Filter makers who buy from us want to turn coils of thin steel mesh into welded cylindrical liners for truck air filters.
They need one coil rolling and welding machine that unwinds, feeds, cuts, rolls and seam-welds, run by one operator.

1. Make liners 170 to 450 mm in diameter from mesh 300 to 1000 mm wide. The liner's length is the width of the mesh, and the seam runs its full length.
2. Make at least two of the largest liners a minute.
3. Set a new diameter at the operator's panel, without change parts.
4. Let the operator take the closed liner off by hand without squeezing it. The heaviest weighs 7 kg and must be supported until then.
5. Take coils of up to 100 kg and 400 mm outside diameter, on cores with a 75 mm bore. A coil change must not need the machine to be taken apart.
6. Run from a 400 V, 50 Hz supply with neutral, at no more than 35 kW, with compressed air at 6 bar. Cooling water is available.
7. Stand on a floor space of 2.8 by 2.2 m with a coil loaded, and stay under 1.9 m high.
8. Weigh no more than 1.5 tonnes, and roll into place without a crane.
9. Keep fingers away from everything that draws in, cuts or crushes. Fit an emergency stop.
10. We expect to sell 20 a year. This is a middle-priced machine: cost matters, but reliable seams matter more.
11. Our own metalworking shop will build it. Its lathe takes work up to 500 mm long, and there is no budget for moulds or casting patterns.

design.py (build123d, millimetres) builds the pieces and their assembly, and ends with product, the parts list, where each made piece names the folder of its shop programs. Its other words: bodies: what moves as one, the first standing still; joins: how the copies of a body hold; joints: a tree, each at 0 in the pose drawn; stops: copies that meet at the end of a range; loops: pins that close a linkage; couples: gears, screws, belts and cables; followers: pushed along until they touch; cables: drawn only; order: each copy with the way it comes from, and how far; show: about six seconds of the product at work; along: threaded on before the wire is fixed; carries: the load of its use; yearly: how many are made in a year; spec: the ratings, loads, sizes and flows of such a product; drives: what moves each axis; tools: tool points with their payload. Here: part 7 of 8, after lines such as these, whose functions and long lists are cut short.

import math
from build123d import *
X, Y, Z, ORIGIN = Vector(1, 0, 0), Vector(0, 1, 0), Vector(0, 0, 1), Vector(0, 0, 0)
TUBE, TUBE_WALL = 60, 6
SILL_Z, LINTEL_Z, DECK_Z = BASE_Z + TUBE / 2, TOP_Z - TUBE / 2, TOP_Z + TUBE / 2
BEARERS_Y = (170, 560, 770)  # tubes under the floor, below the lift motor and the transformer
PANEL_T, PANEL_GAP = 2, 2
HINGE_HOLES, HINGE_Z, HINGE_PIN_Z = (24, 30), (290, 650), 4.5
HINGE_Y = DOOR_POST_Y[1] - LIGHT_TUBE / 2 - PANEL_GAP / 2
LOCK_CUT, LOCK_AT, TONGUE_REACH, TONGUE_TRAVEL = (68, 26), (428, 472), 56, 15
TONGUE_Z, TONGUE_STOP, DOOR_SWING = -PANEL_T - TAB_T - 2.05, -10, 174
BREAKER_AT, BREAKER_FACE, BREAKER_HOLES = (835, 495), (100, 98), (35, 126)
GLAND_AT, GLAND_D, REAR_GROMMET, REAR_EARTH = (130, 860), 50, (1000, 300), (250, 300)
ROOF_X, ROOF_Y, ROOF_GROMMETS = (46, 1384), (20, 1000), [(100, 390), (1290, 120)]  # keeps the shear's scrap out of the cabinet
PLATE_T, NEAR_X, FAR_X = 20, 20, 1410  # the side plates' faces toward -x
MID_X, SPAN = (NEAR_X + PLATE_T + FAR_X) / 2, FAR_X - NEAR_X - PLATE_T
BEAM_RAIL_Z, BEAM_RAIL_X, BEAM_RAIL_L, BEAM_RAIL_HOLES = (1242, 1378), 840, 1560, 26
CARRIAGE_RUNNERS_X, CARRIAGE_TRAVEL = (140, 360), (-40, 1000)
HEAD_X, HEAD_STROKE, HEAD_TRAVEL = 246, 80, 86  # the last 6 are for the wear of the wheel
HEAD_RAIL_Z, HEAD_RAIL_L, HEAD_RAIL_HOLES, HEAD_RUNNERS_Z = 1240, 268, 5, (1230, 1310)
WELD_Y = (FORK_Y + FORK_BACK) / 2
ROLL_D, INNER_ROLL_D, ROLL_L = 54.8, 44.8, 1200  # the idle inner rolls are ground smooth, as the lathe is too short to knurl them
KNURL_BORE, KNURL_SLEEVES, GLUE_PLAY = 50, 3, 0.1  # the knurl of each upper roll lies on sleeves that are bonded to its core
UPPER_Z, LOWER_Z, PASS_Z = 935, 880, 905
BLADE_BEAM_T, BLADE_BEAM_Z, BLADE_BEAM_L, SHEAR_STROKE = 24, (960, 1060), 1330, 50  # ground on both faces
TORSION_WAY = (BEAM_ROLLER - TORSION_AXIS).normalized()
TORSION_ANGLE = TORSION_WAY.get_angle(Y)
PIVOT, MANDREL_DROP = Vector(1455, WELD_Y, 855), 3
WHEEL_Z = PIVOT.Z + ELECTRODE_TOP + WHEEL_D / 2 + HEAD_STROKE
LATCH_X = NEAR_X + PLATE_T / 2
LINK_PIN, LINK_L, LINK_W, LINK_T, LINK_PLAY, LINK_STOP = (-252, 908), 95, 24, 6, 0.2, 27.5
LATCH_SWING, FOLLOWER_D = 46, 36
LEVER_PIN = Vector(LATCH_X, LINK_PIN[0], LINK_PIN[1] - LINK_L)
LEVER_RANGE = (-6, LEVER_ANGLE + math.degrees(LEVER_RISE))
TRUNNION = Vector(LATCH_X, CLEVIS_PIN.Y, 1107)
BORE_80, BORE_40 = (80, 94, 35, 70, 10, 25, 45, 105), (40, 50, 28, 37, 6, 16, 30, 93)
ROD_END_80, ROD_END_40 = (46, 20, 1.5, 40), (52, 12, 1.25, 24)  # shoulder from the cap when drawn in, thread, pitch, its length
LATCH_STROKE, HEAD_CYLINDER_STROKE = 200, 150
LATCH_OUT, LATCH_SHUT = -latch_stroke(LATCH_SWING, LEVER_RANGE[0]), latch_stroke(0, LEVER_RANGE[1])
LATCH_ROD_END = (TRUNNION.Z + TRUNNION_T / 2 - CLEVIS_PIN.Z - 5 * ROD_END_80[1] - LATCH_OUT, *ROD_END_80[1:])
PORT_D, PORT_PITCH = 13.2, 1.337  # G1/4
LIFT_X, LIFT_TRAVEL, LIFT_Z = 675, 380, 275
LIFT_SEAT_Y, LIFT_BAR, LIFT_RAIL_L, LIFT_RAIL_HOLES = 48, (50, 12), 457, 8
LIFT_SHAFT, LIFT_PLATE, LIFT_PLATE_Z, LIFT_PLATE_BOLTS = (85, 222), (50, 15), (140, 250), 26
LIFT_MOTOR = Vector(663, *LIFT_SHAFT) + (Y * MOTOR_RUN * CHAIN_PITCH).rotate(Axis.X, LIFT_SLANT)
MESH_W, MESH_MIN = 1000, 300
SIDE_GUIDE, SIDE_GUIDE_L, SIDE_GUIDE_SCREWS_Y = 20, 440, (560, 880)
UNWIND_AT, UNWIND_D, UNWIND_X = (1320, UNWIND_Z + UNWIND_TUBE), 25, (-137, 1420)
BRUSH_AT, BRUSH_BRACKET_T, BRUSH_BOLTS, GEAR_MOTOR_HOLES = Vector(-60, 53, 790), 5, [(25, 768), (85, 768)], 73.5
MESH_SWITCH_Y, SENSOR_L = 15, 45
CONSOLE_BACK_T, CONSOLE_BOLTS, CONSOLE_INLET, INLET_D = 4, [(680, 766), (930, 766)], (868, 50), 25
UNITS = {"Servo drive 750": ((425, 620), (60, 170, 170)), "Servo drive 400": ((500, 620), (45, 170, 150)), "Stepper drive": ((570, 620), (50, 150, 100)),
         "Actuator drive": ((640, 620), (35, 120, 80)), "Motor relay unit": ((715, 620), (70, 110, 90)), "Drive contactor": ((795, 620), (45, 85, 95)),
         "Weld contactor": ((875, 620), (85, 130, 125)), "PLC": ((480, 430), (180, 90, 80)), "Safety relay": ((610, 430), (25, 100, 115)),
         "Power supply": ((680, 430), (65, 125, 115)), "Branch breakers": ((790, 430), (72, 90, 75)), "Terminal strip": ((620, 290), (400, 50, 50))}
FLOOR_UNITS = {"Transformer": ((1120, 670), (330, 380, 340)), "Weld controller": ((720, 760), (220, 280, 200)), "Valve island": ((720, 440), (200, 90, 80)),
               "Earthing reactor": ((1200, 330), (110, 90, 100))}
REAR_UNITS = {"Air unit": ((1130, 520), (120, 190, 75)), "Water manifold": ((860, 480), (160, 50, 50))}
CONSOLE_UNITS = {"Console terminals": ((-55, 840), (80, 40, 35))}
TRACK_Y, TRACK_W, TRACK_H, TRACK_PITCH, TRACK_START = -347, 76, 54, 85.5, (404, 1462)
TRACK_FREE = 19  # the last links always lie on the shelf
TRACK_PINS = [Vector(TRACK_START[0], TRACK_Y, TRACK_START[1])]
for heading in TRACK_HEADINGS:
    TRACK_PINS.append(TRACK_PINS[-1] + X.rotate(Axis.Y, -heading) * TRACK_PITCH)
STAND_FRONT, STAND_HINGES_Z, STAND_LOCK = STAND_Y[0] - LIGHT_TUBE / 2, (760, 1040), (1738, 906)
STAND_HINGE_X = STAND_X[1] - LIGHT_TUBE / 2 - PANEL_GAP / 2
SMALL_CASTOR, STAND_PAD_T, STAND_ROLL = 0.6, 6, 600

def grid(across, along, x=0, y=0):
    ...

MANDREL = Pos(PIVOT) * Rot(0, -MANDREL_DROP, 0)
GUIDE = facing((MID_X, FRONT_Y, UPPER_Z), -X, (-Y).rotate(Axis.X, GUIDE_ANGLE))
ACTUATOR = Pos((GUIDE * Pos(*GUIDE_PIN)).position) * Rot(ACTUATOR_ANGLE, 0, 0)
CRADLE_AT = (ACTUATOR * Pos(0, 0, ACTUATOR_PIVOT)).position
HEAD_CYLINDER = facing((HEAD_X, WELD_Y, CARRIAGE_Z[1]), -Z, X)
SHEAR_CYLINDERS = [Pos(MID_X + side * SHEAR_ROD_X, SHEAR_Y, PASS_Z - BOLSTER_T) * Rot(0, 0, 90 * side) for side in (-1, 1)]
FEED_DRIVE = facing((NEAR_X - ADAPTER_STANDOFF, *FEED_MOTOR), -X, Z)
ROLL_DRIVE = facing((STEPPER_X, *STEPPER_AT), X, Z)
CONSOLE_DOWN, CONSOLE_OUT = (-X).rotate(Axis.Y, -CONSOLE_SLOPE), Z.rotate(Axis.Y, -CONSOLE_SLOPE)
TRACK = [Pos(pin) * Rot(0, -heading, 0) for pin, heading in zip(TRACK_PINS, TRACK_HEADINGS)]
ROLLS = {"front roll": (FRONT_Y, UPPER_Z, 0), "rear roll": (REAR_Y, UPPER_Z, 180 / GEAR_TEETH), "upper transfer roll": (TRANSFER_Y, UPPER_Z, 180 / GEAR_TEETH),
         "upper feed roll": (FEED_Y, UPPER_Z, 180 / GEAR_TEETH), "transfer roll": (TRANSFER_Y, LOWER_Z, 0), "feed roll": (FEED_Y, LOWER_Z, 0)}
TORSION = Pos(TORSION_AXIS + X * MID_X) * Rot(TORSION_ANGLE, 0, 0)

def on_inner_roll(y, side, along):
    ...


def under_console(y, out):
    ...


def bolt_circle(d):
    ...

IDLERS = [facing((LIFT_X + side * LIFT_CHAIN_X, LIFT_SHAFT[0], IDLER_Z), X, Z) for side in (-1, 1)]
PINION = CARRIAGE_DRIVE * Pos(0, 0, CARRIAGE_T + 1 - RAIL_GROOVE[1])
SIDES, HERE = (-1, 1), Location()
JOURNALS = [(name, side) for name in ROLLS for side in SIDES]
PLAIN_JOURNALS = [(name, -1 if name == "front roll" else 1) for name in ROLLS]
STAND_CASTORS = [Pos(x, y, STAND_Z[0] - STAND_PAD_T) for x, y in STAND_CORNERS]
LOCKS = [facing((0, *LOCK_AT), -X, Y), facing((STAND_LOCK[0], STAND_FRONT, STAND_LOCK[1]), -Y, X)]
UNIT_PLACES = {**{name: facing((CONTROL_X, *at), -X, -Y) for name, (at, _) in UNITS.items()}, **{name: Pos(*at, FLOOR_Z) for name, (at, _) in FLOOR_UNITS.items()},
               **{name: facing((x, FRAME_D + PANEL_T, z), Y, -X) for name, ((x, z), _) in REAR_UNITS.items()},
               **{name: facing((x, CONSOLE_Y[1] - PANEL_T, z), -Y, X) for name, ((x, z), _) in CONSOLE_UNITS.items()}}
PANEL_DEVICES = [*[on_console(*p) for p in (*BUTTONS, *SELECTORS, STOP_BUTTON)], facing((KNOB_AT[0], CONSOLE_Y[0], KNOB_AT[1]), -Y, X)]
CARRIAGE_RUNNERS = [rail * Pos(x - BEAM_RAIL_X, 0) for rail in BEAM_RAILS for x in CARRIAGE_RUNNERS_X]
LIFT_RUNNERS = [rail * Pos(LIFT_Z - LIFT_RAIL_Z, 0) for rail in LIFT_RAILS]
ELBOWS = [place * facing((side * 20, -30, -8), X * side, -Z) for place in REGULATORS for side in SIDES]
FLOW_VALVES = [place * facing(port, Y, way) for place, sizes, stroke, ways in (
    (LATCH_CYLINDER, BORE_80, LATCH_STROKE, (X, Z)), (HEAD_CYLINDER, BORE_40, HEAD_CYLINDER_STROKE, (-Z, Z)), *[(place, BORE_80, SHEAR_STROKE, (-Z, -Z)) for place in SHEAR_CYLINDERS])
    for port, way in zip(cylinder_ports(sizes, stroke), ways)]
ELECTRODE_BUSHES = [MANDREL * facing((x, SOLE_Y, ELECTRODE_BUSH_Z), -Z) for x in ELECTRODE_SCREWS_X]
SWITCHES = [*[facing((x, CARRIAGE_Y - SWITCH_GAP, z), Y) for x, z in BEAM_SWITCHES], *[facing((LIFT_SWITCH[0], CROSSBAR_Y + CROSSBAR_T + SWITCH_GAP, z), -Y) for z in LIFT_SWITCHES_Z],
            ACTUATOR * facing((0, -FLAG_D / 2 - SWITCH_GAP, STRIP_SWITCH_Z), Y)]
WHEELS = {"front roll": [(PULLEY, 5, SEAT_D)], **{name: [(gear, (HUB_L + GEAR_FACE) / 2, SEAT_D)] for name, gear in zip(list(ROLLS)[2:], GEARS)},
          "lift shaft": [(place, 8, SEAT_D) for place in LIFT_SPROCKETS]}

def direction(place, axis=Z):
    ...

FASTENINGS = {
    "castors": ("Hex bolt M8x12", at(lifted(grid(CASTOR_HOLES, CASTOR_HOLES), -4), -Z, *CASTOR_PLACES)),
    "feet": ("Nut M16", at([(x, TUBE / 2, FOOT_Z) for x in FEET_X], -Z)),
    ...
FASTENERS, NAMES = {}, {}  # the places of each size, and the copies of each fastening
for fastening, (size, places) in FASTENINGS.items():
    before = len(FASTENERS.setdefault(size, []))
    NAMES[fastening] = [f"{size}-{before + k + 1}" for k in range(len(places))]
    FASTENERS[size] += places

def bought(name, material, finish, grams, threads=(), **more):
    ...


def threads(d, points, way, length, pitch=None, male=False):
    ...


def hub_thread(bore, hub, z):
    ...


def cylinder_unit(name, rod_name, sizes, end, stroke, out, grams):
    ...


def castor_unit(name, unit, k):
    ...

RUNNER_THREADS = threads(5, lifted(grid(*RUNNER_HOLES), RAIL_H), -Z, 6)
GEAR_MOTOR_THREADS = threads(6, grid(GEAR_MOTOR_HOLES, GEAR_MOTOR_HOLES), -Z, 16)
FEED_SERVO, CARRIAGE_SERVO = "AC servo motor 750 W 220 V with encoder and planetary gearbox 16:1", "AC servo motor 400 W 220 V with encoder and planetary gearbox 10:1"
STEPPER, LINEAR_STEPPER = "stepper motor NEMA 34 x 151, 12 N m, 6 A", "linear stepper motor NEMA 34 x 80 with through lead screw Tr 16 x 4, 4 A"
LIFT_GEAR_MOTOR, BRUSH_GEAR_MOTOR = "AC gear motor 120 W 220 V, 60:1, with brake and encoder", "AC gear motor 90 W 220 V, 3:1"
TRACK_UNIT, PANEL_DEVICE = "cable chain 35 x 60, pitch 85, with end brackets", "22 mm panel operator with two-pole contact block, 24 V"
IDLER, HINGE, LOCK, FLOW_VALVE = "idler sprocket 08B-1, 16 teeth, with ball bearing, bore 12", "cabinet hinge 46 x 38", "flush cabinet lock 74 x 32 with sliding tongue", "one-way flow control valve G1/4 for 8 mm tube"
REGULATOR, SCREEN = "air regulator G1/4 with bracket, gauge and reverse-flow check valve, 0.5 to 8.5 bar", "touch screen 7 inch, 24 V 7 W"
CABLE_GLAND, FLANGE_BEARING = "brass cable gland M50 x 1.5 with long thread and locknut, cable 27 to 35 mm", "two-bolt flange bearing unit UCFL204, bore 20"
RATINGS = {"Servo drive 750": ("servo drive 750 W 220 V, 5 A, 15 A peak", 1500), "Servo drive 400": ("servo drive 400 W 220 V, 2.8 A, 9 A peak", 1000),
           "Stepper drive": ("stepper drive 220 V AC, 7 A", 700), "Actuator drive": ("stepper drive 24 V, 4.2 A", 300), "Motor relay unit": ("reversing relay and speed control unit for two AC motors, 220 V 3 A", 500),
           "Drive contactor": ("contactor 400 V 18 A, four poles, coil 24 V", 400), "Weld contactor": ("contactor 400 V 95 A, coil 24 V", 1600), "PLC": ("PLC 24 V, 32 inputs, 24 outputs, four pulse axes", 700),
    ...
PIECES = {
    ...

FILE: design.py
    **{name: piece for rail, runner, length in (("Beam rail", "Carriage runner", BEAM_RAIL_L), ("Head rail", "Head runner", HEAD_RAIL_L), ("Lift rail", "Lift runner", LIFT_RAIL_L))
       for unit in [f"profile rail and carriage 20, standard, {length} long, 17.8 kN"]
       for name, piece in ((rail, bought(unit, "bearing steel", "ground steel", round(2.21 * length))), (runner, bought(unit, "bearing steel", "ground steel", 300, RUNNER_THREADS)))},
    "Feed servo": bought(FEED_SERVO, "steel", "black paint", 5200, threads(6, bolt_circle(70), -Z, 14)),
    "Feed servo shaft": bought(FEED_SERVO, "steel", "steel", 140),
    "Carriage servo": bought(CARRIAGE_SERVO, "steel", "black paint", 2400, threads(5, bolt_circle(52), -Z, 12)),
    "Carriage servo shaft": bought(CARRIAGE_SERVO, "steel", "steel", 62),
    "Stepper": bought(STEPPER, "steel", "black paint", 5000),
    "Stepper end cap": bought(STEPPER, "aluminium", "aluminium", 280),
    "Stepper shaft": bought(STEPPER, "steel", "steel", 64),
    "Actuator": bought(LINEAR_STEPPER, "steel", "black paint", 2400),
    "Actuator screw": bought(LINEAR_STEPPER, "steel", "steel", 360, threads(10, [Z * 24], Z, 26, male=True)),
    "Lift motor": bought(LIFT_GEAR_MOTOR, "aluminium", "#4b5058 paint", 5700, GEAR_MOTOR_THREADS),
    "Lift motor shaft": bought(LIFT_GEAR_MOTOR, "steel", "steel", 80),
    "Brush motor": bought(BRUSH_GEAR_MOTOR, "aluminium", "#4b5058 paint", 4300, GEAR_MOTOR_THREADS),
    "Brush motor shaft": bought(BRUSH_GEAR_MOTOR, "steel", "steel", 80),
    "Brush": bought("brass wire wheel brush 100 x 26, keyed hub, bore 15", "brass", "#7a5a30 paint", 620, hub_thread(15, 34, 4)),
    **cylinder_unit("Latch cylinder", "Latch rod", BORE_80, LATCH_ROD_END, LATCH_STROKE, LATCH_OUT, (1700, 1050, 1650)),
    **cylinder_unit("Shear cylinder", "Shear rod", BORE_80, ROD_END_80, SHEAR_STROKE, SHEAR_STROKE, (1700, 380, 1080)),
    **cylinder_unit("Head cylinder", "Head rod", BORE_40, ROD_END_40, HEAD_CYLINDER_STROKE, 0, (400, 370, 480)),
    "Latch fork": bought("rod fork DIN 71752, M20 x 1.5", "steel", "zinc steel", 560, threads(20, [Z * 40], Z, 40, 1.5)),
    "Actuator fork": bought("rod fork DIN 71752, M10", "steel", "zinc steel", 70, threads(10, [Z * 20], Z, 20)),
    "Cam follower": bought("cam follower 36, stud M16 x 1.5", "steel", "steel", 280, threads(16, [Z * -PLATE_T], -Z, 12, 1.5, True)),
    "Flow valve stem": bought(FLOW_VALVE, "brass", "chrome", 45, threads(PORT_D, [ORIGIN], -Z, 8, PORT_PITCH, True)),
    "Flow valve body": bought(FLOW_VALVE, "PBT", "black plastic", 9),
    "Regulator": bought(REGULATOR, "aluminium", "#b4b0aa paint", 240, [t for side in SIDES for t in threads(PORT_D, [(side * 20, -30, -8)], X * -side, 10, PORT_PITCH)]),
    "Regulator dial": bought(REGULATOR, "PC", "white plastic", 0.6),
    "Regulator bracket": bought(REGULATOR, "steel", "zinc steel", 48),
    "Water elbow": bought("push-in elbow M6 for 6 mm tube", "PBT", "black plastic", 8, threads(6, [ORIGIN], -Z, 5, male=True)),
    "Water fitting": bought("push-in straight fitting M6 for 6 mm tube", "brass", "chrome", 10, threads(6, [ORIGIN], -Z, 5, male=True)),
    "Grease nipple": bought("grease nipple DIN 71412 C, 90 degrees, M6", "steel", "zinc steel", 9, threads(6, [ORIGIN], -Z, 5.5, male=True)),
    "Air elbow": bought("push-in elbow G1/4 for 8 mm tube", "PBT", "black plastic", 18, threads(PORT_D, [ORIGIN], -Z, 8, PORT_PITCH, True)),
    "Nozzle": bought("air blast nozzle M10, brass", "brass", "brass", 105, threads(10, [ORIGIN], -Z, 12, male=True)),
    "Cable lug": bought("copper lug M10 of a water-cooled welding cable, 150 mm2", "copper", "copper", 115),
    "Cable clip": bought("rubber-lined P-clip DIN 3016-1, 35 x 15, stainless band", "stainless steel 304", "black rubber", 30),

    "Weld nut": bought("hexagon weld nut M6, DIN 929, A2", "stainless steel 304", "stainless steel", 3.2, threads(6, [Z * -0.75], Z, 5.75)),
    "Tow clamp half": bought("half of a hose clamp body DIN 3015-1, size 5, smooth bore 35", "PP", "black plastic", 35),
    **castor_unit("Castor", "levelling castor 95, 500 kg", 1),
    **castor_unit("Small castor", "levelling castor 57, 50 kg", SMALL_CASTOR),
    "Levelling foot": bought("levelling foot M16 x 80, steel base 80, 800 kg", "steel", "zinc steel", 520, threads(16, [Z * 35], Z, 80, male=True)),
    "Hinge post leaf": bought(HINGE, "zinc", "chrome", 25),
    "Hinge door leaf": bought(HINGE, "zinc", "chrome", 16),
    "Flush lock": bought(LOCK, "zinc", "#77797b paint", 130),
    "Lock tongue": bought(LOCK, "steel", "zinc steel", 28, threads(4, [(TONGUE_STOP, 0, TONGUE_Z + 2)], -Z, 4)),
    "Grommet": bought("rubber grommet for a 60 mm hole, 2 mm panel", "rubber", "black rubber", 11),
    "Cable gland": bought(CABLE_GLAND, "brass", "chrome", 360, threads(GLAND_D, [ORIGIN], -Z, 15, 1.5, True)),
    "Gland nut": bought(CABLE_GLAND, "brass", "chrome", 38, threads(GLAND_D, [ORIGIN], Z, 5, 1.5)),
    "Guard grommet": bought("rubber grommet for a 25 mm hole, 1.5 mm panel", "rubber", "black rubber", 4),
    "Console grommet": bought("rubber grommet for a 25 mm hole, 2 mm panel", "rubber", "black rubber", 4),
    "Main breaker": bought("moulded-case circuit breaker 400 V 100 A, three poles", "PC", "#1c2638 plastic", 1600, threads(4, grid(*BREAKER_HOLES), -Z, 12)),
    **{name: bought(unit, "steel" if name in FLOOR_UNITS else "PC", "grey paint", grams) for name, (unit, grams) in RATINGS.items()},
    "Touch screen": bought(SCREEN, "ABS", "black plastic", 560),
    "Screen glass": bought(SCREEN, "glass", "#59616b plastic", 27),
    "Button bezel": bought(PANEL_DEVICE, "zinc", "chrome", 30, threads(22, [ORIGIN], -Z, 12, 1.5, True)),
    "Contact block": bought(PANEL_DEVICE, "PA6", "grey plastic", 30, threads(22, [Z * -PANEL_T], -Z, 11, 1.5)),
    "Green button": bought(PANEL_DEVICE, "PC", "green plastic", 3),
    "Selector knob": bought(PANEL_DEVICE, "PC", "black plastic", 6),
    "Stop mushroom": bought(PANEL_DEVICE, "PC", "red plastic", 16),
    "Speed knob": bought(PANEL_DEVICE, "PC", "black plastic", 8),
    "Proximity switch": bought("inductive proximity switch M8 x 1, 24 V, 2 mm on all metals", "brass", "chrome", 12, threads(8, [ORIGIN], -Z, SENSOR_L, 1, True)),
    "Mesh sensor": bought("diffuse photoelectric sensor M8 x 1, 24 V", "brass", "chrome", 12, threads(8, [ORIGIN], -Z, SENSOR_L, 1, True)),
    "Lap sensor": bought("laser contrast sensor M8 x 1, 24 V", "brass", "chrome", 12, threads(8, [ORIGIN], -Z, SENSOR_L, 1, True)),
    "Trunking": bought("slotted cable trunking 25 x 30, self-adhesive", "PVC", "#dcdce8 plastic", 240),
    "Junction box": bought("sensor junction box 24 V, eight ways, clear lid", "PC", "#cfcbd2 plastic", 130),
    "Track link": bought(TRACK_UNIT, "PA6", "black plastic", 95),
    "Track pin lock": bought(TRACK_UNIT, "PA6", "yellow plastic", 1.4),
    "Track clip": bought(TRACK_UNIT, "PA6", "red plastic", 1),
    "Track start": bought(TRACK_UNIT, "PA6", "black plastic", 120),
    "Track end": bought(TRACK_UNIT, "PA6", "black plastic", 120),
}


# ---------------------------------------------------------------- bodies and joints


def each(name, *numbers):
    """Copies by number: one number counts them from 1, several name them."""
    return [f"{name}-{k}" for k in (range(1, numbers[0] + 1) if len(numbers) == 1 else numbers)]


def first(names):
    return [f"{name}-1" for name in names.split(", ")]


def fasteners(*fastenings):
    return [name for fastening in fastenings for name in NAMES[fastening]]


def track_parts(k):
    return [f"{name}-{k + 1}" for name in ("Track link", "Track pin lock", "Track clip")]


ROLL_BARS = [*each("Roll core", 4), *each("Roll", 2)]
SLEEVES = [each("Knurled sleeve", *range(KNURL_SLEEVES * k + 1, KNURL_SLEEVES * (k + 1) + 1)) for k in range(4)] + [[], []]
OTHER_JOURNALS = ["Belt journal-1", *each("Chain journal", 2), "Gear journal-1", *each("Chain journal", 3, 4)]
ROLL_WHEELS = [["Roll pulley-1"], ["Sprocket-8", *fasteners("rear roll sprocket key", "rear roll sprocket")],
               ["Roll gear-1", "Sprocket-9", *fasteners("upper transfer roll sprocket key", "upper transfer roll sprocket")], ["Roll gear-2"],
               ["Roll gear-3", "Sprocket-3", *fasteners("transfer sprocket key", "transfer sprocket")],
               ["Roll gear-4", *each("Sprocket", 2), *fasteners("feed sprocket keys", "feed sprockets")]]
STAND_POSTS = ("Stand post-1", "Stand post-2", "Stand hinge post-1", "Stand post-3")
BODIES = {
    "frame": ["Near base rail-1"],
    "unwinder": ["Unwinder shaft-1", *each("Coil hub", 2), *each("Coil disc", 2), *each("Collar", 2), *fasteners("coil discs", "coil hubs")],
    **{name: [ROLL_BARS[k], *SLEEVES[k], f"Plain journal-{k + 1}", OTHER_JOURNALS[k], *[copy for part in ("Roll inner ring", "Shim ring", "Circlip") for copy in each(part, 2 * k + 1, 2 * k + 2)],
              *ROLL_WHEELS[k], *(fasteners(f"{name} keys", f"{name} hubs") if name in WHEELS else [])] for k, name in enumerate(ROLLS)},
    "feed motor": ["Feed servo shaft-1", "Sprocket-4", *fasteners("feed motor hub")],
    "roll motor": ["Stepper shaft-1", "Motor pulley-1", *fasteners("roll motor hub")],
    "blade": [*first("Blade beam, Beam stiffener, Upper blade"), *each("Blade lug", 2), *each("Blade shim", 2), *each("Guide post", 2), *each("Shear rod", 2), *each("Beam roller", 2),
              *fasteners("upper blade", "stiffener", "blade lugs", "guide posts washers", "guide posts", "shear rods")],
    "torsion shaft": ["Torsion shaft-1", *each("Torsion lever", 2), *fasteners("torsion pins")],
    **{name: [f"Side guide-{k + 1}", f"Guide nut bar-{k + 1}", *NAMES["side guides"][2 * k:2 * k + 2]] for k, name in enumerate(("near side guide", "far side guide"))},
    "mandrel": [*first("Mandrel bar, Mandrel end plate, Mandrel root plate, Mandrel cap, Electrode insulator, Electrode sole, Electrode bar, Copper riser, Copper strap, Cable lug"), *each("Mandrel outer ring", 4),
                *each("Pivot bush", 2), *each("Electrode bush", len(ELECTRODE_BUSHES)), *each("Water fitting", 2), *fasteners("root plate", "end dowel", "mandrel cap", "electrode washers", "electrode", "riser", "strap", "strap lug", "strap lug nut")],
    **{name: [f"Inner roll-{k + 1}", *each("Inner journal", 2 * k + 1, 2 * k + 2), *each("Mandrel inner ring", 2 * k + 1, 2 * k + 2)] for k, name in enumerate(("front mandrel roll", "rear mandrel roll"))},
    "latch links": [*each("Latch link", 2), *fasteners("link pins", "lever stop")],
    "latch lever": [*first("Latch lever, Cam follower"), *fasteners("follower nut")],
    "latch cylinder": [*first("Trunnion block, Latch cylinder caps, Latch cylinder barrel"), *each("Flow valve stem", 2), *each("Flow valve body", 2), *fasteners("latch cylinder", "trunnions")],
    "latch rod": [*first("Latch rod, Latch fork, Latch fork pin"), "Circlip-13", *fasteners("latch fork nut")],
    "guide": [*first("Guide sheet, Guide lug"), *each("Guide arm", 2), *each("Arm bush", 2), *fasteners("guide sheet")],
    "cradle": [*first("Cradle, Actuator, Switch strip"), "Proximity switch-5", *fasteners("cradle pins", "actuator", "switch strip", "switch nuts")],
    "guide rod": [*first("Actuator screw, Actuator fork, Actuator fork pin, Small circlip"), *fasteners("actuator fork nut")],
    "carriage": [*first("Carriage plate, Carriage servo, Cylinder shelf, Head cylinder caps, Head cylinder barrel, Head rail, Regulator plate, Nozzle bar, Nozzle, Track arm, Track start, Lap sensor arm, Lap sensor"), "Rail stop-7",
                 *each("Carriage runner", 4), *each("Regulator", 2), *each("Regulator bracket", 2), *each("Regulator dial", 2), *each("Air elbow", 4), *each("Flow valve stem", 3, 4), *each("Flow valve body", 3, 4),
                 *fasteners("carriage", "carriage motor", "head rail", "head stop", "cylinder shelf", "head cylinder", "regulator plate", "regulators", "nozzle studs", "inner nozzle nuts", "outer nozzle nuts", "track arm", "track start",
                            "lap arm", "lap sensor nuts")],
    "pinion": ["Carriage servo shaft-1", "Pinion-1", *fasteners("pinion hub")],
    "head": [*first("Head slide, Head rod, Rod lug, Insulator plate, Fork spacer, Wheel axle, Grease nipple, Tow arm"), "Cable lug-2", *each("Water elbow", 2), *each("Head runner", 2), *each("Fork cheek", 2), *each("Insulating bush", 2),
             *each("Tow clamp half", 2), *fasteners("head slide", "rod lug", "head rod nut", "fork washers", "fork", "head lug", "tow arm", "tow clamp washers", "tow clamp")],
    "weld wheel": first("Weld wheel, Wheel bush"),
    **{f"track {k + 1}": track_parts(k) for k in range(TRACK_FREE)},
    "tube support": [*first("Crossbar, Tray"), *each("Lift runner", 2), *each("Chain clamp", 2), *each("Chain attachment", 2), *each("Tray arm", 2), *each("Tray post", 2),
                     *fasteners("crossbar", "clamps", "attachments", "tray arms", "tray post washers", "tray posts", "tray post nuts", "tray")],
    "lift shaft": ["Lift shaft-1", *each("Sprocket", 5, 6, 7), *each("Lift inner ring", 2), "Flange inner ring-1", *fasteners("lift shaft keys", "lift shaft hubs", "flange ring")],
    "lift motor": ["Lift motor shaft-1", "Lift motor sprocket-1", *fasteners("lift motor hub")],
    "near idler": ["Idler sprocket-1"],
    "far idler": ["Idler sprocket-2"],
    "brush": ["Brush motor shaft-1", "Brush-1", *fasteners("brush hub")],
    "side door": [*first("Side door, Flush lock"), "Earth stud-2", *each("Hinge door leaf", 2), *fasteners("side door leaves", "side door nuts", "side door earth")],
    "door lock": ["Lock tongue-1", *fasteners("side door lock")],
    "side cabinet": [*STAND_POSTS, *each("Stand cross rail", 6), *each("Stand side rail", 6), *each("Stand pad", 4), *first("Stand top, Stand back, Stand keeper, Trough, Trough end"), *each("Trough riser", 2),
                     *each("Hinge post leaf", 3, 4), *[name for part in ("plate", "body", "wheel", "thumb wheel") for name in each(f"Small castor {part}", 4)],
                     *fasteners("stand door hinges", "stand castors", "trough")],
    "stand door": ["Stand door-1", "Flush lock-2", *each("Hinge door leaf", 3, 4), *fasteners("stand door leaves", "stand door nuts")],
    "stand lock": ["Lock tongue-2", *fasteners("stand door lock")],
}


def joint(kind, name, on, point, axis, travel=None, moves=None, **more):
    return {"name": name, "type": kind, "on": on, "moves": moves or name, "at": tuple(Vector(point)), "axis": tuple(axis), **({"range": travel} if travel else {}), **more}


def joined(how, *pairs):
    return [[a, b, how] for a, others in pairs for b in ([others] if isinstance(others, str) else others)]


JOINTS = [
    joint("hinge", "unwinder", "frame", (MID_X, *UNWIND_AT), X, lifts_off=True),
    *[joint("slide", name, "frame", (MID_X + side * MESH_W / 2, SIDE_GUIDE_SCREWS_Y[0], PASS_Z), X * -side, (0, (MESH_W - MESH_MIN) / 2), holds_by=[f"Side guide-{k}", "Table-1"])
      for k, side, name in ((1, -1, "near side guide"), (2, 1, "far side guide"))],
    *[joint("hinge", name, "frame", (MID_X, y, z), X) for name, (y, z, _) in ROLLS.items()],
    joint("hinge", "feed motor", "frame", FEED_DRIVE.position, X),
    joint("hinge", "roll motor", "frame", ROLL_DRIVE.position, X),
    joint("slide", "shear", "frame", SHEAR_CYLINDERS[0].position, -Z, (0, SHEAR_STROKE), "blade"),
    joint("hinge", "torsion shaft", "frame", TORSION.position, -X, (0, 2 * TORSION_ANGLE)),
    joint("hinge", "mandrel", "frame", PIVOT, Y, (0, MANDREL_DROP)),
    *[joint("hinge", name, "mandrel", on_inner_roll(y, 1, 0).position, X.rotate(Axis.Y, -MANDREL_DROP)) for name, y in (("front mandrel roll", -1), ("rear mandrel roll", 1))],
    # One cylinder works both hinges: going out, the lever lifts the mandrel; going in, it meets its pin and then swings the links clear.
    joint("hinge", "latch swing", "frame", (LATCH_X, *LINK_PIN), -X, (0, LATCH_SWING), "latch links", after={"latch lever": LEVER_RANGE[0]}, holds_by="load"),
    joint("hinge", "latch lever", "latch links", LEVER_PIN, X, LEVER_RANGE, after={"latch swing": 0}),
    joint("hinge", "latch cylinder", "frame", TRUNNION, X, (-20, 20)),
    joint("slide", "latch", "latch cylinder", TRUNNION, -Z, (-LATCH_OUT, LATCH_SHUT), "latch rod"),
    joint("hinge", "guide", "frame", GUIDE.position, -X, (-5, 35)),
    joint("hinge", "cradle", "frame", CRADLE_AT, X, (-20, 20)),
    joint("slide", "guide rod", "cradle", CRADLE_AT, (CRADLE_AT - ACTUATOR.position).normalized(), (-8, 60)),
    joint("slide", "carriage", "frame", CARRIAGE_RUNNERS[0].position, X, CARRIAGE_TRAVEL),
    joint("hinge", "pinion", "carriage", PINION.position, Y),
    joint("slide", "electrode", "carriage", HEAD_CYLINDER.position, -Z, (0, HEAD_TRAVEL), "head"),
    joint("hinge", "weld wheel", "head", (HEAD_X, WELD_Y, WHEEL_Z), Y),
    *[joint("hinge", f"track {k}", f"track {k + 1}" if k < TRACK_FREE else "frame", TRACK_PINS[k], Y, (-50, 50)) for k in range(TRACK_FREE, 0, -1)],
    joint("slide", "tube support", "frame", LIFT_RUNNERS[0].position, Z, (0, LIFT_TRAVEL)),
    joint("hinge", "lift shaft", "frame", (MID_X, *LIFT_SHAFT), -X),
    joint("hinge", "lift motor", "frame", LIFT_MOTOR, -X),
    *[joint("hinge", name, "frame", place.position, -X) for name, place in zip(("near idler", "far idler"), IDLERS)],
    joint("hinge", "brush", "frame", BRUSH_AT, Z),
    joint("hinge", "side door", "frame", (-HINGE_PIN_Z, HINGE_Y, HINGE_Z[0]), -Z, (0, DOOR_SWING), after={"door lock": TONGUE_TRAVEL}),
    joint("slide", "door lock", "side door", (-TONGUE_Z, *LOCK_AT), Y, (0, TONGUE_TRAVEL)),
    # The side cabinet stands on its own castors, and is rolled back from the cable chain before its door is opened.
    joint("slide", "side cabinet", "frame", STAND_CASTORS[0].position, Y, (0, STAND_ROLL), loose=True),
    joint("hinge", "stand door", "side cabinet", (STAND_HINGE_X, STAND_FRONT - HINGE_PIN_Z, STAND_HINGES_Z[0]), Z, (0, DOOR_SWING), after={"side cabinet": STAND_ROLL, "stand lock": TONGUE_TRAVEL}),
    joint("slide", "stand lock", "stand door", (STAND_LOCK[0], STAND_FRONT - TONGUE_Z, STAND_LOCK[1]), X, (0, TONGUE_TRAVEL)),
]
JOINS = [
    *joined("weld",
            ("Near base rail-1", [*first("Front base rail, Sill, Rear rail, Front post, Near rear post, Door post, Hinge post, Leg, Floor plate"), *each("Castor pad", 1, 3), *each("Panel tab", 1, 2, 5, 6)]),
            ("Base stub-1", ["Front base rail-1", "Sill-1", "Castor pad-2"]),
            ("Sill-1", [*first("Far base rail, Inner post, Corner post, Switch lug, Lift motor lug"), "Leg-2", *each("Lift rail bar", 2), *each("Panel tab", 9, 10)]),
            *[(bearer, first("Near base rail, Far base rail, Floor plate")) for bearer in each("Floor bearer", len(BEARERS_Y))], ("Rest bar-1", first("Outrigger, Front top rail")),
            ("Far base rail-1", [*first("Rear rail, Far rear post, Floor plate"), "Castor pad-4"]),
            ("Near top rail-1", [*first("Front top rail, Front post, Near rear post, Door post, Hinge post"), "Rear rail-2", *each("Panel tab", 3, 4, 7, 8)]),
            ("Far top rail-1", [*first("Front top rail, Corner post, Far rear post, Outrigger"), "Rear rail-2"]),
            ("Front top rail-1", ["Inner post-1", "Switch lug-2", *each("Lift rail bar", 2), *each("Idler lug", 2)]),
            *zip(each("Earth stud", 3), first("Near rear post, Side door, Breaker panel")),
            ("Chain pan-1", first("Sill, Near base rail, Far base rail")), ("Outrigger-1", each("Outrigger cap", 2)), ("Floor plate-1", "Lift motor lug-1"), ("Door post-1", "Door keeper-1"),
            *[(f"Leg-{k}", f"Foot plate-{k}") for k in (1, 2)],
            *[(f"Unwinder {part}-{k}", other) for k, upright in ((1, "Near rear post-1"), (2, "Far rear post-1")) for part, other in (("arm", [upright, f"Arm cap-{k}"]), ("brace", [upright, f"Unwinder arm-{k}"]))],
            *[(f"Console {part}-1", first("Console front side, Console rear side")) for part in ("shell", "floor", "back")], ("Console floor-1", "Console back-1"), ("Console shell-1", "Console back-1"),
            ("Guide sheet-1", "Guide lug-1"), ("Front sheet-1", "Return guide-1"), ("Shear guard-1", "Guard shelf-1"), ("Guard shelf-1", each("Weld nut", 2)), ("Chain guard-1", "Guard cheek-1"),
            *[(upright, [f"Stand pad-{k + 1}", "Stand top-1", *each("Stand cross rail", *range(3 * (k % 2) + 1, 3 * (k % 2) + 4)), *each("Stand side rail", *range(3 * (k // 2) + 1, 3 * (k // 2) + 4))])
              for k, upright in enumerate(STAND_POSTS)],
            ("Stand back-1", each("Stand post", 2, 3)), ("Stand post-1", "Stand keeper-1"), ("Stand top-1", each("Trough riser", 2)), ("Trough-1", "Trough end-1")),
    *joined("press",
            *[(ROLL_BARS[k], [f"Plain journal-{k + 1}", other]) for k, other in enumerate(OTHER_JOURNALS)],
            *[(f"Inner roll-{k}", each("Inner journal", 2 * k - 1, 2 * k)) for k in (1, 2)],
            *[(f"Bearing block-{k}", f"Roll outer ring-{k}") for k in range(1, 13)],
            *[(f"Inner journal-{k}", f"Mandrel inner ring-{k}") for k in range(1, 5)],
            ("Mandrel end plate-1", each("Mandrel outer ring", 1, 3)), ("Mandrel root plate-1", each("Mandrel outer ring", 2, 4)), ("Mandrel bar-1", [*NAMES["end dowel"], *each("Pivot bush", 2)]),
            ("Near side plate-1", NAMES["near bolster dowel"]), ("Far side plate-1", fasteners("far bolster dowel", "ear dowels")), ("Weld wheel-1", "Wheel bush-1"),
            *[(f"Lift bearing plate-{k}", f"Lift outer ring-{k}") for k in (1, 2)], ("Lift shaft-1", each("Lift inner ring", 2)),
            ("Bolster-1", each("Post bush", 2)), *[(f"Guide arm-{k}", f"Arm bush-{k}") for k in (1, 2)],
            *[(f"Pivot ear-{k}", NAMES["pivot"]) for k in (1, 2)], *[(f"Latch link-{k}", fasteners("link pins", "lever stop")) for k in (1, 2)],
            ("Trunnion block-1", NAMES["trunnions"]), ("Cradle-1", NAMES["cradle pins"]), ("Wheel axle-1", "Fork cheek-1"),
            *zip(first("Near side plate, Far side plate"), each("Torsion bush", 2)), *zip(each("Torsion lever", 2), NAMES["torsion pins"]), ("Torsion shaft-1", NAMES["torsion pins"])),
    *joined("snap", ("Side door-1", "Flush lock-1"), ("Stand door-1", "Flush lock-2"), ("Console shell-1", "Touch screen-1"), ("Console floor-1", "Console grommet-1"), ("Breaker panel-1", "Grommet-1"),
            ("Rear panel-1", "Grommet-2"), ("Far panel-1", each("Grommet", 3, 4, 5)), ("Cabinet roof-1", each("Grommet", 6, 7)), ("Chain guard-1", "Guard grommet-1")),
    *joined("glue", ("Sensor bar-1", "Trunking-1"), *zip(ROLL_BARS, SLEEVES)),  # anaerobic retaining compound under the sleeves
    *joined("solder", ("Electrode sole-1", "Electrode bar-1")),
]

# ---------------------------------------------------------------- order of assembly


def put(way, travel, *steps):
    """One step for each name or list of names."""
    return [{"put": [step] if isinstance(step, str) else list(step), "from": tuple(way), "travel": travel} for step in steps]


def put_on(place, travel, *steps):
    return put(direction(place), travel, *steps)


def fit(*fastenings):
    """Fasteners go in along their own axes, those of one direction together; keys drop into their seats."""
    steps = []
    for fastening in fastenings:
        size, places = FASTENINGS[fastening]
        ways = {}
        for name, place in zip(NAMES[fastening], places):
            ways.setdefault(tuple(round(c, 4) + 0.0 for c in direction(place, X if size == "Key" else Z)), []).append(name)
        travel = 8 if size == "Key" else 30 if "ut M" in size or "washer" in size.lower() else TUBE if "sleeve" in size else int(size.split("x")[-1]) + (12 if "Set" in size else 3)
        steps += [step for way, names in ways.items() for step in put(way, travel, names)]
    return steps


def aside(name, *steps):
    return [{"group": name, "steps": [step for part in steps for step in part]}]


def wound(*names):
    """Chains are closed in place by their connecting links; the endless belt goes over the flanges with the motor slid in."""
    return [{"put": [name], "in_place": "wound"} for name in names]


def along(name, *moves):
    return [{"put": [name], "path": [tuple(move) for move in moves]}]


def fit_under(fastening, drop):
    """Bolts of castors, four to each: they come in sideways under the plate, and then rise."""
    return [{"put": NAMES[fastening][k::4], "path": [(0, 0, -drop), (*corner, 0)]} for k, corner in enumerate(grid(80, 80))]


def both(name, travel, way=X, numbers=(1, 2)):
    """A pair, one from each side."""
    return [step for side, k in zip(SIDES, numbers) for step in put(way * side, travel, f"{name}-{k}")]


def roll_bearings(side):
    steps = []
    for k, (name, journal_side) in enumerate(JOURNALS, 1):
        if journal_side == side:
            steps += aside(f"block {k}", put(Z, 0, f"Bearing block-{k}"), put(X * side, 30, [f"Roll outer ring-{k}", f"Roll inner ring-{k}"]))
            shims = each("Shim ring", k - 1 + k % 2, k + k % 2) if (name, side) in PLAIN_JOURNALS else []
            steps += put(X * side, 170, *shims[:1], f"@block {k}", *shims[1:], f"Circlip-{k}")
    return steps


def castors(name):
    return [[f"{name} {part}-{k}" for part in ("plate", "body", "wheel", "thumb wheel")] for k in range(1, 5)]


def flow_valves(way, *numbers):
    return put(way, 20, *[[f"Flow valve stem-{k}", f"Flow valve body-{k}"] for k in numbers])


def door(name, k, out, panel):
    leaves = [[f"Hinge post leaf-{n}", f"Hinge door leaf-{n}"] for n in (2 * k - 1, 2 * k)]
    return [*put(out, 60, panel, f"Flush lock-{k}", *leaves), *fit(f"{name} leaves", f"{name} nuts", f"{name} hinges"), *put(direction(LOCKS[k - 1], X), 100, f"Lock tongue-{k}"), *fit(f"{name} lock")]


def operator(k):
    head = [*each("Green button", 5), *each("Selector knob", 2), *first("Stop mushroom, Speed knob")][k]
    return [*put_on(PANEL_DEVICES[k], 20, [f"Button bezel-{k + 1}", head]), *along(f"Contact block-{k + 1}", direction(PANEL_DEVICES[k]) * -12, Y * 10, X * 200)]


MANDREL_OUT, MANDREL_UP, GUIDE_OUT, ROD_UP = direction(MANDREL, -X), direction(MANDREL), direction(GUIDE, Y), direction(ACTUATOR)
ORDER = [
    # The frame is welded and set on its castors.
    *put(Z, 100, *first("Near base rail, Front base rail, Base stub, Sill, Far base rail, Rear rail, Chain pan"), each("Floor bearer", len(BEARERS_Y)),
         *first("Floor plate, Front post, Inner post, Corner post, Near rear post, Far rear post, Door post, Hinge post, Lift motor lug, Switch lug"), each("Lift rail bar", 2), each("Panel tab", 9, 10),
         *first("Near top rail, Front top rail, Far top rail"), "Rear rail-2", "Outrigger-1", "Rest bar-1"),
    *both("Outrigger cap", 20, Y), *put(X, 20, "Earth stud-1"), *put(Y, 60, ["Switch lug-2", *each("Idler lug", 2)], each("Unwinder arm", 2), each("Arm cap", 2)), *put(-Z, 60, each("Unwinder brace", 2)), *put(-X, 20, each("Panel tab", 8), "Door keeper-1"),
    *put(-Z, 100, each("Leg", 2), each("Foot plate", 2), each("Castor pad", 4), *castors("Castor")), *fit_under("castors", 12.2), *fit("feet"), *put(-Z, 100, each("Levelling foot", 2)),
    *aside("near side plate", put(Z, 0, "Near side plate-1"), put(X, 30, "Torsion bush-1")), *put(Z, 50, "@near side plate"), *fit("near sleeves", "near side plate"),
    *aside("side door", put(Z, 0, "Side door-1"), put(X, 20, "Earth stud-2"), fit("side door earth")), *door("side door", 1, -X, "@side door"),
    # Tube support
    *put(-Y, 40, *[[f"Lift rail-{k}", f"Lift runner-{k}"] for k in (1, 2)]),
    {**put(-Y, 23, [name for k, name in enumerate(NAMES["lift rails"]) if k % LIFT_RAIL_HOLES < 2])[0], "aside": {name: (0, 0, 200) for name in each("Lift runner", 2)}},
    *put(-Y, 23, [name for k, name in enumerate(NAMES["lift rails"]) if k % LIFT_RAIL_HOLES >= 2]), *put(-Y, 30, each("Rail stop", 3, 4, 5, 6)), *fit("lift stops"),
    *aside("lift shaft", put(Z, 0, "Lift shaft-1"), put(Z, 8, NAMES["lift shaft keys"][2]), put(X, 760, "Sprocket-7"), put(-X, 700, first("Flange housing, Flange inner ring")),
           put(Z, 8, NAMES["lift shaft keys"][:2]), both("Sprocket", 350, X, (5, 6)), fit("lift shaft hubs", "flange ring")),
    *along("@lift shaft", Z * 200, Y * 40, X * -1500), *put(-X, 30, "Lift panel-1"),
    *[step for k, side in zip((1, 2), SIDES) for step in (*aside(f"lift bearing {k}", put(Z, 0, f"Lift bearing plate-{k}"), put(X * side, 20, [f"Lift outer ring-{k}", f"Lift inner ring-{k}"])), *put(X * side, 30, f"@lift bearing {k}"))],
    *fit("lift plate washers", "lift plates"), *put(-X, 28, *fasteners("flange washers", "flange")), *put(-X, 60, ["Lift motor-1", "Lift motor shaft-1"]), *fit("lift motor washers", "lift motor"),
    *put(X, 40, "Lift motor sprocket-1"), *fit("lift motor hub"),
    *put(Y, 90, *[[f"Idler sprocket-{k}", f"Idler sleeve-{k}"] for k in (1, 2)]), *fit("idlers", "idler nuts washers", "idler nuts"), *wound("Motor chain-2"),
    *[{"put": [f"Lift chain-{k}", f"Chain attachment-{k}"], "in_place": "wound"} for k in (1, 2)],
    *aside("crossbar", put(Z, 0, "Crossbar-1"), put(Y, 30, each("Chain clamp", 2)), fit("clamps"), put(-Y, 30, each("Tray arm", 2)), fit("tray arms")),
    *put(-Y, 100, "@crossbar"), *fit("crossbar", "attachments", "lift switch nuts"), *put(Y, 50, each("Proximity switch", 3, 4)),
    # Controls
    *put(Z, 700, first(", ".join(FLOOR_UNITS))), *put(-Z, 30, "Cable gland-1"), *put(Z, 30, "Gland nut-1"), *fit("floor units", "frame earth"),
    *aside("control plate", put(Z, 0, "Control plate-1"), put(-X, 50, first(", ".join(UNITS))), fit("control units")), *put(Z, 700, "@control plate"), *fit("control plate"),
    *put(Z, 300, "Cabinet roof-1", each("Grommet", 6, 7)), *fit("roof"),
    # Front, brush, shear and rolls
    *aside("front sheet", put(Z, 0, "Front sheet-1"), put(-Y, 30, "Return guide-1")), *put(-Y, 400, "@front sheet"), *put(X, 120, "Far panel-1", each("Grommet", 3, 4, 5)), *put(-Y, 30, "End stop-1"),
    *fit("front sheet", "front tabs", "far panel", "end stop", "jack nuts", "jacks"),
    *put(-X, 30, "Brush bracket-1"), *fit("brush bracket"), *put(-Z, 60, ["Brush motor-1", "Brush motor shaft-1"]), *fit("brush motor"), *put(Z, 40, "Brush-1"), *fit("brush hub"),
    *aside("bolster", put(Z, 0, "Bolster-1"), put(Z, 50, each("Post bush", 2), "Hold down-1"), put(-Y, 20, "Lower blade-1"), fit("hold-down", "lower blade", "blade jacks"),
           put(-Z, 150, *[[f"Shear cylinder caps-{k}", f"Shear cylinder barrel-{k}", f"Shear rod-{k}"] for k in (1, 2)]), fit("shear cylinders"), flow_valves(X, 5, 6), flow_valves(-X, 7, 8)),
    *put(Z, 400, "@bolster"), *put(X, 200, first("Bridge bar, Table bar")), *fit("near bolster dowel", "near bolster", "near cross bars"),
    *[step for k, (name, side) in enumerate(PLAIN_JOURNALS)
      for step in aside(name, put(Z, 0, ROLL_BARS[k]), put(X, ROLL_L + 20, *SLEEVES[k]), put(X * side, 60, f"Plain journal-{k + 1}"), put(X * -side, 60, OTHER_JOURNALS[k]))],
    *[step for k in (1, 2) for step in aside(f"guide arm {k}", put(Z, 0, f"Guide arm-{k}"), put(-X, 20, f"Arm bush-{k}"))],
    *aside("guide sheet", put(Z, 0, "Guide sheet-1"), put(GUIDE_OUT, 20, "Guide lug-1")),
    *aside("front roll with arms", put(Z, 0, "@front roll"), put(X, 220, "@guide arm 1"), put(-X, 220, "@guide arm 2"), put(direction(GUIDE, X), 120, "@guide sheet"), fit("guide sheet")),
    *aside("far side plate", put(Z, 0, "Far side plate-1"), put(X, 40, "Torsion bush-2", each("Pivot ear", 2)), fit("ear dowels", "pivot ears")),
    *put(X, 1600, "@front roll with arms", *[f"@{name}" for name in list(ROLLS)[1:]]), *put(X, 220, "@far side plate"), *fit("far bolster dowel", "far sleeves", "far side plate", "far bolster", "far cross bars"),
    *roll_bearings(-1), *roll_bearings(1),
    *[step for k in range(1, 9) for step in (*aside(f"spring {k}", put(Z, 0, f"Roll spring-{k}"), put(Z, 20, f"Spring pad-{k}")), *along(f"@spring {k}", Z * 2.5, X * (-40 if k < 5 else 40)))],
    *fit("setting nuts", "setting bolts"),
    *aside("blade", put(Z, 0, "Blade beam-1"), put(Y, 30, each("Blade shim", 2), [*each("Blade lug", 2), "Beam stiffener-1"]), put(-Z, 30, each("Guide post", 2)), put(-Y, 30, "Upper blade-1"), both("Beam roller", 20),
           fit("blade lugs", "stiffener", "guide posts washers", "guide posts", "upper blade")),
    *put(Z, 250, "@blade"), *fit("shear rods"), *[step for name in each("Torsion lever", 2) for step in along(name, TORSION_WAY * -16, direction(TORSION) * 150)],
    *put(X, 1450, "Torsion shaft-1"), *fit("torsion pins"), *put(Z, 50, each("Star knob", 2), each("Guard block", 2)),
    *aside("shear guard", put(Z, 0, "Shear guard-1"), put(-Y, 20, "Guard shelf-1"), put(-Z, 20, each("Weld nut", 2))), *put(Z, 150, "@shear guard"), *fit("shear guard"),
    # Feed drive
    *fit(*[f"{name} keys" for name in list(ROLLS)[2:]]), *put(-X, 100, *each("Roll gear", 4)), *fit(*[f"{name} hubs" for name in list(ROLLS)[2:]]),
    *fit("rear roll sprocket key", "upper transfer roll sprocket key"), *put(-X, 70, each("Sprocket", 8, 9)), *fit("rear roll sprocket", "upper transfer roll sprocket"),
    *put(Z, 8, NAMES["feed sprocket keys"][0]), *put(-X, 70, "Sprocket-1"), *put(Z, 8, [NAMES["feed sprocket keys"][1], *NAMES["transfer sprocket key"]]), *put(-X, 40, each("Sprocket", 2, 3)),
    *put(-X, 40, each("Spacer sleeve", 4), "Feed motor plate-1"), *fit("feed motor plate washers", "feed motor plate"), *put(X, 120, ["Feed servo-1", "Feed servo shaft-1"]), *fit("feed motor"), *put(-X, 40, "Sprocket-4"),
    *fit("feed sprockets", "transfer sprocket", "feed motor hub"), *put(-X, 100, [*each("Long shoe sleeve", 2), *each("Short shoe sleeve", 2)], each("Chain shoe", 2)),
    *fit("feed shoe washers", "feed shoe", "forming shoe washers", "forming shoe"), *wound("Motor chain-1", "Feed chain-1", "Forming chain-1"),
    # Mandrel
    *[step for k in (1, 2) for step in aside(f"mandrel roll {k}", put(Z, 0, f"Inner roll-{k}"), both("Inner journal", 60, -MANDREL_OUT, (2 * k - 1, 2 * k)))],
    *aside("root plate", put(Z, 0, "Mandrel root plate-1"), put(MANDREL_OUT, 20, *[[f"Mandrel outer ring-{k}", f"Mandrel inner ring-{k}"] for k in (2, 4)])),
    *aside("end plate", put(Z, 0, "Mandrel end plate-1"), put(-MANDREL_OUT, 20, *[[f"Mandrel outer ring-{k}", f"Mandrel inner ring-{k}"] for k in (1, 3)])),
    *aside("mandrel", put(Z, 0, "Mandrel bar-1"), both("Pivot bush", 40, Y), put(-MANDREL_OUT, 200, "@root plate"), fit("root plate", "end dowel"),
           put(MANDREL_OUT, 30, "@mandrel roll 1", "@mandrel roll 2", "@end plate", "Mandrel cap-1"), fit("mandrel cap")),
    *put(MANDREL_OUT, 1600, "@mandrel"), *fit("pivot"),
    *aside("electrode", put(Z, 0, "Electrode sole-1"), put(MANDREL_UP, 20, "Electrode bar-1", "Copper riser-1"), fit("riser"), put(-MANDREL_UP, 20, each("Water fitting", 2))),
    *put(MANDREL_UP, 300, "Electrode insulator-1", "@electrode", "Copper strap-1", "Cable lug-1"), *put(-MANDREL_UP, 70, each("Electrode bush", len(ELECTRODE_BUSHES))),
    *put(-MANDREL_UP, 80, NAMES["electrode washers"], NAMES["electrode"]), *fit("strap", "strap lug", "strap lug nut"),

    # Forming drive and sensor bar
    *aside("stepper", put(Z, 0, "Stepper plate-1"), put(-X, 50, ["Stepper-1", "Stepper end cap-1", "Stepper shaft-1"]), fit("stepper")),
    *put(-Y, 150, "Stepper stool-1", "@stepper"), *put(X, 60, "Belt shield-1"), *fit("stepper plate", "front roll keys"), *put(X, 40, first("Roll pulley, Motor pulley")),
    *fit("front roll hubs", "roll motor hub"), *wound("Motor belt-1"), *put(X, 100, "Belt guard-1"), *fit("belt guard"),
    *aside("sensor bar", put(Z, 0, "Sensor bar-1"), fit("mesh sensor nut"), put(Z, 50, "Mesh sensor-1", "Sensor hood-1"), put(-Y, 30, first("Trunking, Junction box")), fit("hood", "junction box")), *put(Z, 100, "@sensor bar"), *fit("sensor bar"),
    # Gantry
    *put(-X, 30, "Near upright-1"), *put(Z, 30, "Far upright-1"), *fit("near upright", "far upright"),
    *aside("beam", put(Z, 0, "Beam-1"), put(Y, 30, [*each("Beam rail", 2), "Rack-1"]), fit("beam rails", "rack washers", "rack"), put(-X, 400, each("Carriage runner", 2, 4), each("Carriage runner", 1, 3)),
           fit("beam switch nuts"), put(Y, 50, [*each("Rail stop", 2), *each("Proximity switch", 2)]), fit("beam stops")),
    *put(Z, 250, "@beam"), *fit("beam near", "beam far"),
    *aside("weld wheel", put(Z, 0, "Weld wheel-1"), put(Y, 30, "Wheel bush-1")),
    *aside("fork", put(Z, 0, "Fork cheek-1"), put(-Y, 60, "Wheel axle-1", "Grease nipple-1", "Water elbow-1"), put(Y, 60, "Fork spacer-1", "@weld wheel", "Fork cheek-2", "Water elbow-2", each("Insulating bush", 2)),
           put(-X, 20, "Cable lug-2"), fit("head lug")),
    *aside("slide", put(Z, 0, "Head slide-1"), put(Y, 30, "Rod lug-1", "Insulator plate-1", "@fork"), fit("rod lug", "fork washers", "fork")),
    *aside("regulators", put(Z, 0, "Regulator plate-1"), put(-Y, 30, *[[f"Regulator-{k}", f"Regulator bracket-{k}", f"Regulator dial-{k}"] for k in (1, 2)]), fit("regulators"), both("Air elbow", 20), both("Air elbow", 20, X, (3, 4))),
    *aside("head cylinder", put(Z, 0, "Cylinder shelf-1"), put(Z, 100, first("Head cylinder caps, Head cylinder barrel, Head rod")), fit("head cylinder"), put(-Z, 30, NAMES["head rod nut"]), flow_valves(-Y, 3, 4)),
    *aside("nozzle", put(Z, 0, "Nozzle bar-1"), put(-X, 20, "Nozzle-1")),
    *aside("lap sensor", put(Z, 0, "Lap sensor arm-1"), fit("lap sensor nuts"), put(Z, 50, "Lap sensor-1")),
    *aside("carriage", put(Z, 0, "Carriage plate-1"), put(Y, 50, "Head rail-1", "Rail stop-7", ["Carriage servo-1", "Carriage servo shaft-1"]), fit("head rail", "head stop", "carriage motor"), put(-Y, 40, "Pinion-1"), fit("pinion hub"),
           put(Z, 250, *each("Head runner", 2)), put(Y, 30, "@slide"), put(Z, 120, "@regulators", "@head cylinder"), fit("head slide", "cylinder shelf", "regulator plate"),
           fit("nozzle studs", "inner nozzle nuts"), put(X, 60, "@nozzle"), put(-Z, 30, "@lap sensor"), fit("outer nozzle nuts", "lap arm")),
    *along("@carriage", Y * 30, Z * 600), *fit("carriage"), *put(Z, 30, "Track arm-1"), *put(-Y, 30, "Track shelf-1"), *fit("track arm", "track shelf"),
    *put(Z, 30, first("Track start, Track end")), *fit("track start", "track end", "track end nuts"), *[{"put": track_parts(k), "in_place": "opened"} for k in range(len(TRACK))],
    *put(Z, 60, each("Cable clip", 2)), *fit("cable clips washers", "cable clips"),
    *aside("tow arm", put(Z, 0, "Tow arm-1"), put(-Z, 30, *each("Tow clamp half", 2)), fit("tow clamp washers", "tow clamp")), *put(Y, 250, "@tow arm"), *fit("tow arm"),
    # Latch and the guide sheet's drive
    *aside("latch lever", put(Z, 0, "Latch lever-1"), put(X, 40, "Cam follower-1"), fit("follower nut")),
    *fit("latch stop nut", "latch stop"), *put(-Y, 40, "Latch link-2"), *put(-Z, 100, "@latch lever"), *fit("link pins", "lever stop"), *put(-X, 20, "Latch link-1"),
    *aside("latch plate", put(Z, 0, "Latch plate-1"), put(-Y, 20, each("Latch ear", 2)), fit("latch ears")), *put(-Y, 30, "@latch plate"), *fit("latch plate"),
    *aside("latch cylinder", put(Z, 0, first("Latch cylinder caps, Latch cylinder barrel, Latch rod")), put(-Z, 250, "Trunnion block-1"), fit("latch cylinder"), put(-Z, 50, NAMES["latch fork nut"], "Latch fork-1"), flow_valves(-Y, 1, 2)),
    *put(-Y, 150, "@latch cylinder"), *fit("trunnions"), *put(X, 50, "Latch fork pin-1"), *put(-X, 10, "Circlip-13"), *put(-Y, 20, "Latch tie-1"), *fit("latch tie"),
    *aside("cradle", put(Z, 0, first("Actuator, Actuator screw")), put(-ROD_UP, 200, "Cradle-1", NAMES["actuator fork nut"], "Actuator fork-1"), fit("actuator"),
           put(direction(ACTUATOR, -Y), 50, "Switch strip-1", NAMES["switch nuts"][0]), fit("switch strip"), put(X, 30, NAMES["switch nuts"][1]), put(direction(ACTUATOR, -Y), 50, "Proximity switch-5")),
    *aside("hanger", put(Z, 0, "Hanger-1"), put(-Y, 20, each("Cradle ear", 2)), fit("cradle ears")), *put(-Y, 30, "@hanger"), *fit("hanger washers", "hanger"), *put(-Y, 150, "@cradle"), *fit("cradle pins"),
    *put(X, 30, "Actuator fork pin-1"), *put(-X, 10, "Small circlip-1"),
    # Table and unwinder
    *aside("table", put(Z, 0, "Table-1"), put(Z, 30, [*each("Side guide", 2), *each("Entry block", 2)]), put(-Z, 30, each("Guide nut bar", 2)), put(-X, 1400, "Entry bar-1"), fit("side guides", "entry blocks", "entry bar")),
    *put(Z, 200, "@table"), *fit("table"), *put(Z, 100, "Finger bar-1", "Feed guard-1"), *fit("finger bar"),
    *[step for k, side in zip((1, 2), SIDES) for step in aside(f"coil hub {k}", put(Z, 0, f"Coil hub-{k}"), put(X * side, 40, f"Coil disc-{k}"), put(X * side, 20, NAMES["coil discs"][4 * k - 4:4 * k]))],
    *aside("unwinder", put(Z, 0, "Unwinder shaft-1"), put(-X, 450, "@coil hub 1", "Collar-1"), put(X, 450, "@coil hub 2", "Collar-2"), fit("coil hubs")),
    *put(Z, 30, each("Unwinder block", 2)), *fit("unwinder blocks"), *put(Z, 100, "@unwinder"),
    # Panels, tray, covers and console
    *aside("breaker panel", put(Z, 0, "Breaker panel-1"), put(X, 40, "Earth stud-3", "Main breaker-1"), fit("breaker", "breaker panel earth"), put(-X, 20, "Grommet-1")), *put(-X, 100, "@breaker panel"),
    *fit("side panels"),
    *aside("rear panel", put(Z, 0, "Rear panel-1"), put(Y, 30, [*first(", ".join(REAR_UNITS)), "Grommet-2"]), fit("rear units", "rear unit nuts", "rear earth screw", "rear earth nuts")),
    *put(Y, 50, "@rear panel"), *fit("rear panel"),
    *aside("tray", put(Z, 0, "Tray-1"), put(-Z, 30, each("Tray post", 2)), fit("tray")), *put(Z, 100, "@tray"), *fit("tray post washers", "tray posts", "tray post nuts"),
    *aside("chain guard", put(Z, 0, "Chain guard-1"), put(-X, 20, "Guard cheek-1"), put(Z, 20, "Guard grommet-1")), *put(-X, 30, "Cover cleat-3", NAMES["cleats"][2]),
    *put(-X, 130, "@chain guard"), *fit("chain guard"), *put(-X, 70, each("Cover cleat", 2), NAMES["cleats"][:2]), *put(-X, 120, "Drive cover-1", "Cover tab-1"), *fit("drive cover"),
    *aside("console", put(Z, 0, "Console shell-1"), put(-Y, 20, "Console front side-1"), put(Y, 20, "Console rear side-1"), put(-Z, 20, "Console floor-1"), put(X, 20, "Console back-1"),
           put_on(under_console(*CONSOLE_INLET), 20, "Console grommet-1"), along("Console terminals-1", (0, -30, 30), X * 150), fit("console units", "console unit nuts"),
           *[operator(k) for k in sorted(range(len(PANEL_DEVICES)), key=lambda k: PANEL_DEVICES[k].position.X)], put(CONSOLE_OUT, 50, first("Touch screen, Screen glass")),
           put(X, 20, "Console cover-1"), fit("console cover")),
    *put(-X, 50, "@console"), *fit("console"),
    # Side cabinet
    *aside("side cabinet", put(Z, 0, "Stand post-1"), put(X, 30, each("Stand cross rail", 3), "Stand hinge post-1", "Stand keeper-1"), put(Y, 30, each("Stand side rail", 6), each("Stand post", 2, 3), each("Stand cross rail", 4, 5, 6)),
           put(-Z, 30, each("Stand pad", 4), *castors("Small castor")), fit_under("stand castors", 8.2), door("stand door", 2, -Y, "Stand door-1"), put(Y, 30, "Stand back-1"),
           put(Z, 30, "Stand top-1", each("Trough riser", 2), "Trough-1", "Trough end-1"), fit("trough")),
    *put(X, 300, "@side cabinet"),
]


# ---------------------------------------------------------------- cables, air and water


def cable(d, finish, *runs):
    """Each run is a body and the points of the cable's way on it; a place among them holds the cable along its z."""
    marks = [(body, p) for body, *points in runs for p in points]
    stops = [(body, p.position if isinstance(p, Location) else Vector(p)) for body, p in marks]
    ways = [direction(p) if isinstance(p, Location) else (stops[min(k + 1, len(stops) - 1)][1] - stops[max(k - 1, 0)][1]).normalized() for k, (_, p) in enumerate(marks)]
    return {"d": d, "finish": finish, "through": [[body, tuple(p), tuple(way)] for (body, p), way in zip(stops, ways)]}


def lead(place, point, way, length=30):
    """A terminal or port, and a point that far out from it."""
    return [(place * Pos(Vector(point) + way * out)).position for out in (0, length)]


def terminal(name, end, across=0):
    """The upper (1) or lower (-1) terminal row of a unit on the control plate."""
    _, (_, h, depth) = {**UNITS, **REAR_UNITS, **CONSOLE_UNITS}[name]
    return lead(UNIT_PLACES[name], (across, end * (h / 2 - 7), depth - 10), Z, 35)


def port(name, side, across=0):
    _, (w, _, h) = FLOOR_UNITS[name]
    return lead(UNIT_PLACES[name], (side * w / 4, across, h + 20), Z, 60)


def inlet(k):
    return lead(FLOW_VALVES[k], (33, 0, 11), X)


def elbow(k):
    return lead(ELBOWS[k], (22, 0, 14), X, 10)


def switch(k):
    return lead(SWITCHES[k], (0, 0, -SENSOR_L), -Z, 25)[::-1]


def reed(cylinder, sizes, way):
    """The lead of a cylinder's reed switches, which are clipped to its barrel."""
    return lead(cylinder, way * (sizes[0] / 2 + 3) - Z * (sizes[2] + 45), way, 25)[::-1]


def link(a, b, d=5, finish="grey rubber", by=()):
    return cable(d, finish, ["frame", *a, *by, *b[::-1]])


def beside(points, dy, dz=0):
    return [Vector(p) + (0, dy, dz) for p in points]


def through_track(dy):
    """From the cabinet, through the low spiral wrap and the cable chain."""
    return [["frame", *beside(RISER_WAY + LOW_WRAP, dy / 3, dy / 3), (1706, TRACK_Y + dy, 1050)],
            *[[f"track {k + 1}" if k < TRACK_FREE else "frame", (TRACK[k] * Pos(TRACK_PITCH / 2, dy, 0)).position] for k in range(TRACK_FREE, -1, -1)]]


def to_front(dy, count):
    """From the cabinet, through the fixed end of the cable chain and so many points of the front spiral wrap."""
    return ["frame", *beside(RISER_WAY + LOW_WRAP, -dy / 3, dy / 3), (1696, TRACK_Y + dy, 1050), (1650, TRACK_Y + dy, 1092), (1520, TRACK_Y + dy, 1096), *beside(FRONT_WRAP[:count], dy / 3, dy / 3)]


def servo_socket(place, frame, length, k):
    return lead(place, (0, -frame / 2 - 12, 13 + 36 * k - length), -Y)


RISER_WAY = [(1080, 175, 660), (1272, 128, 750), (*ROOF_GROMMETS[1], DECK_Z), (1320, 88, 833)]
LOW_WRAP = [(1357, 25, 828), (1354, -10, 821), (1340, -41, 794), (1345, -63, 772), (1377, -96, 744), (1400, -165, 728), (1440, -205, 724), (1520, -285, 764), (1590, -322, 772), (1620, -326, 815), (1630, -325, 880), (1655, -326, 928), (1697, -334, 982)]
FRONT_WRAP = [(1425, -347, 1096), (1210, -375, 1052), (1004, -400, 1023), (733, -415, 1015), (508, -415, 1039), (311, -410, 1069), (187, -400, 1100)]
TOP_WRAP = [(305, -347, 1458), (246, -340, 1455), (190, -300, 1492), (153, -260, 1543), (118, -222, 1600)]
TO_FRONT_OF_PLATE = [(130, 390, 500), (260, 335, 480), (600, 280, 520)]
ROUND_THE_PLATE = [(190, 945, 500), (330, 968, 490), (520, 930, 490)]
DOOR_SLACK = [(205, 665, 260), (185, 735, 205), (140, 770, 200), (95, 735, 200), (100, 665, 210)]  # a loop of the door's earth wire lies on the floor, and pays out as the door opens
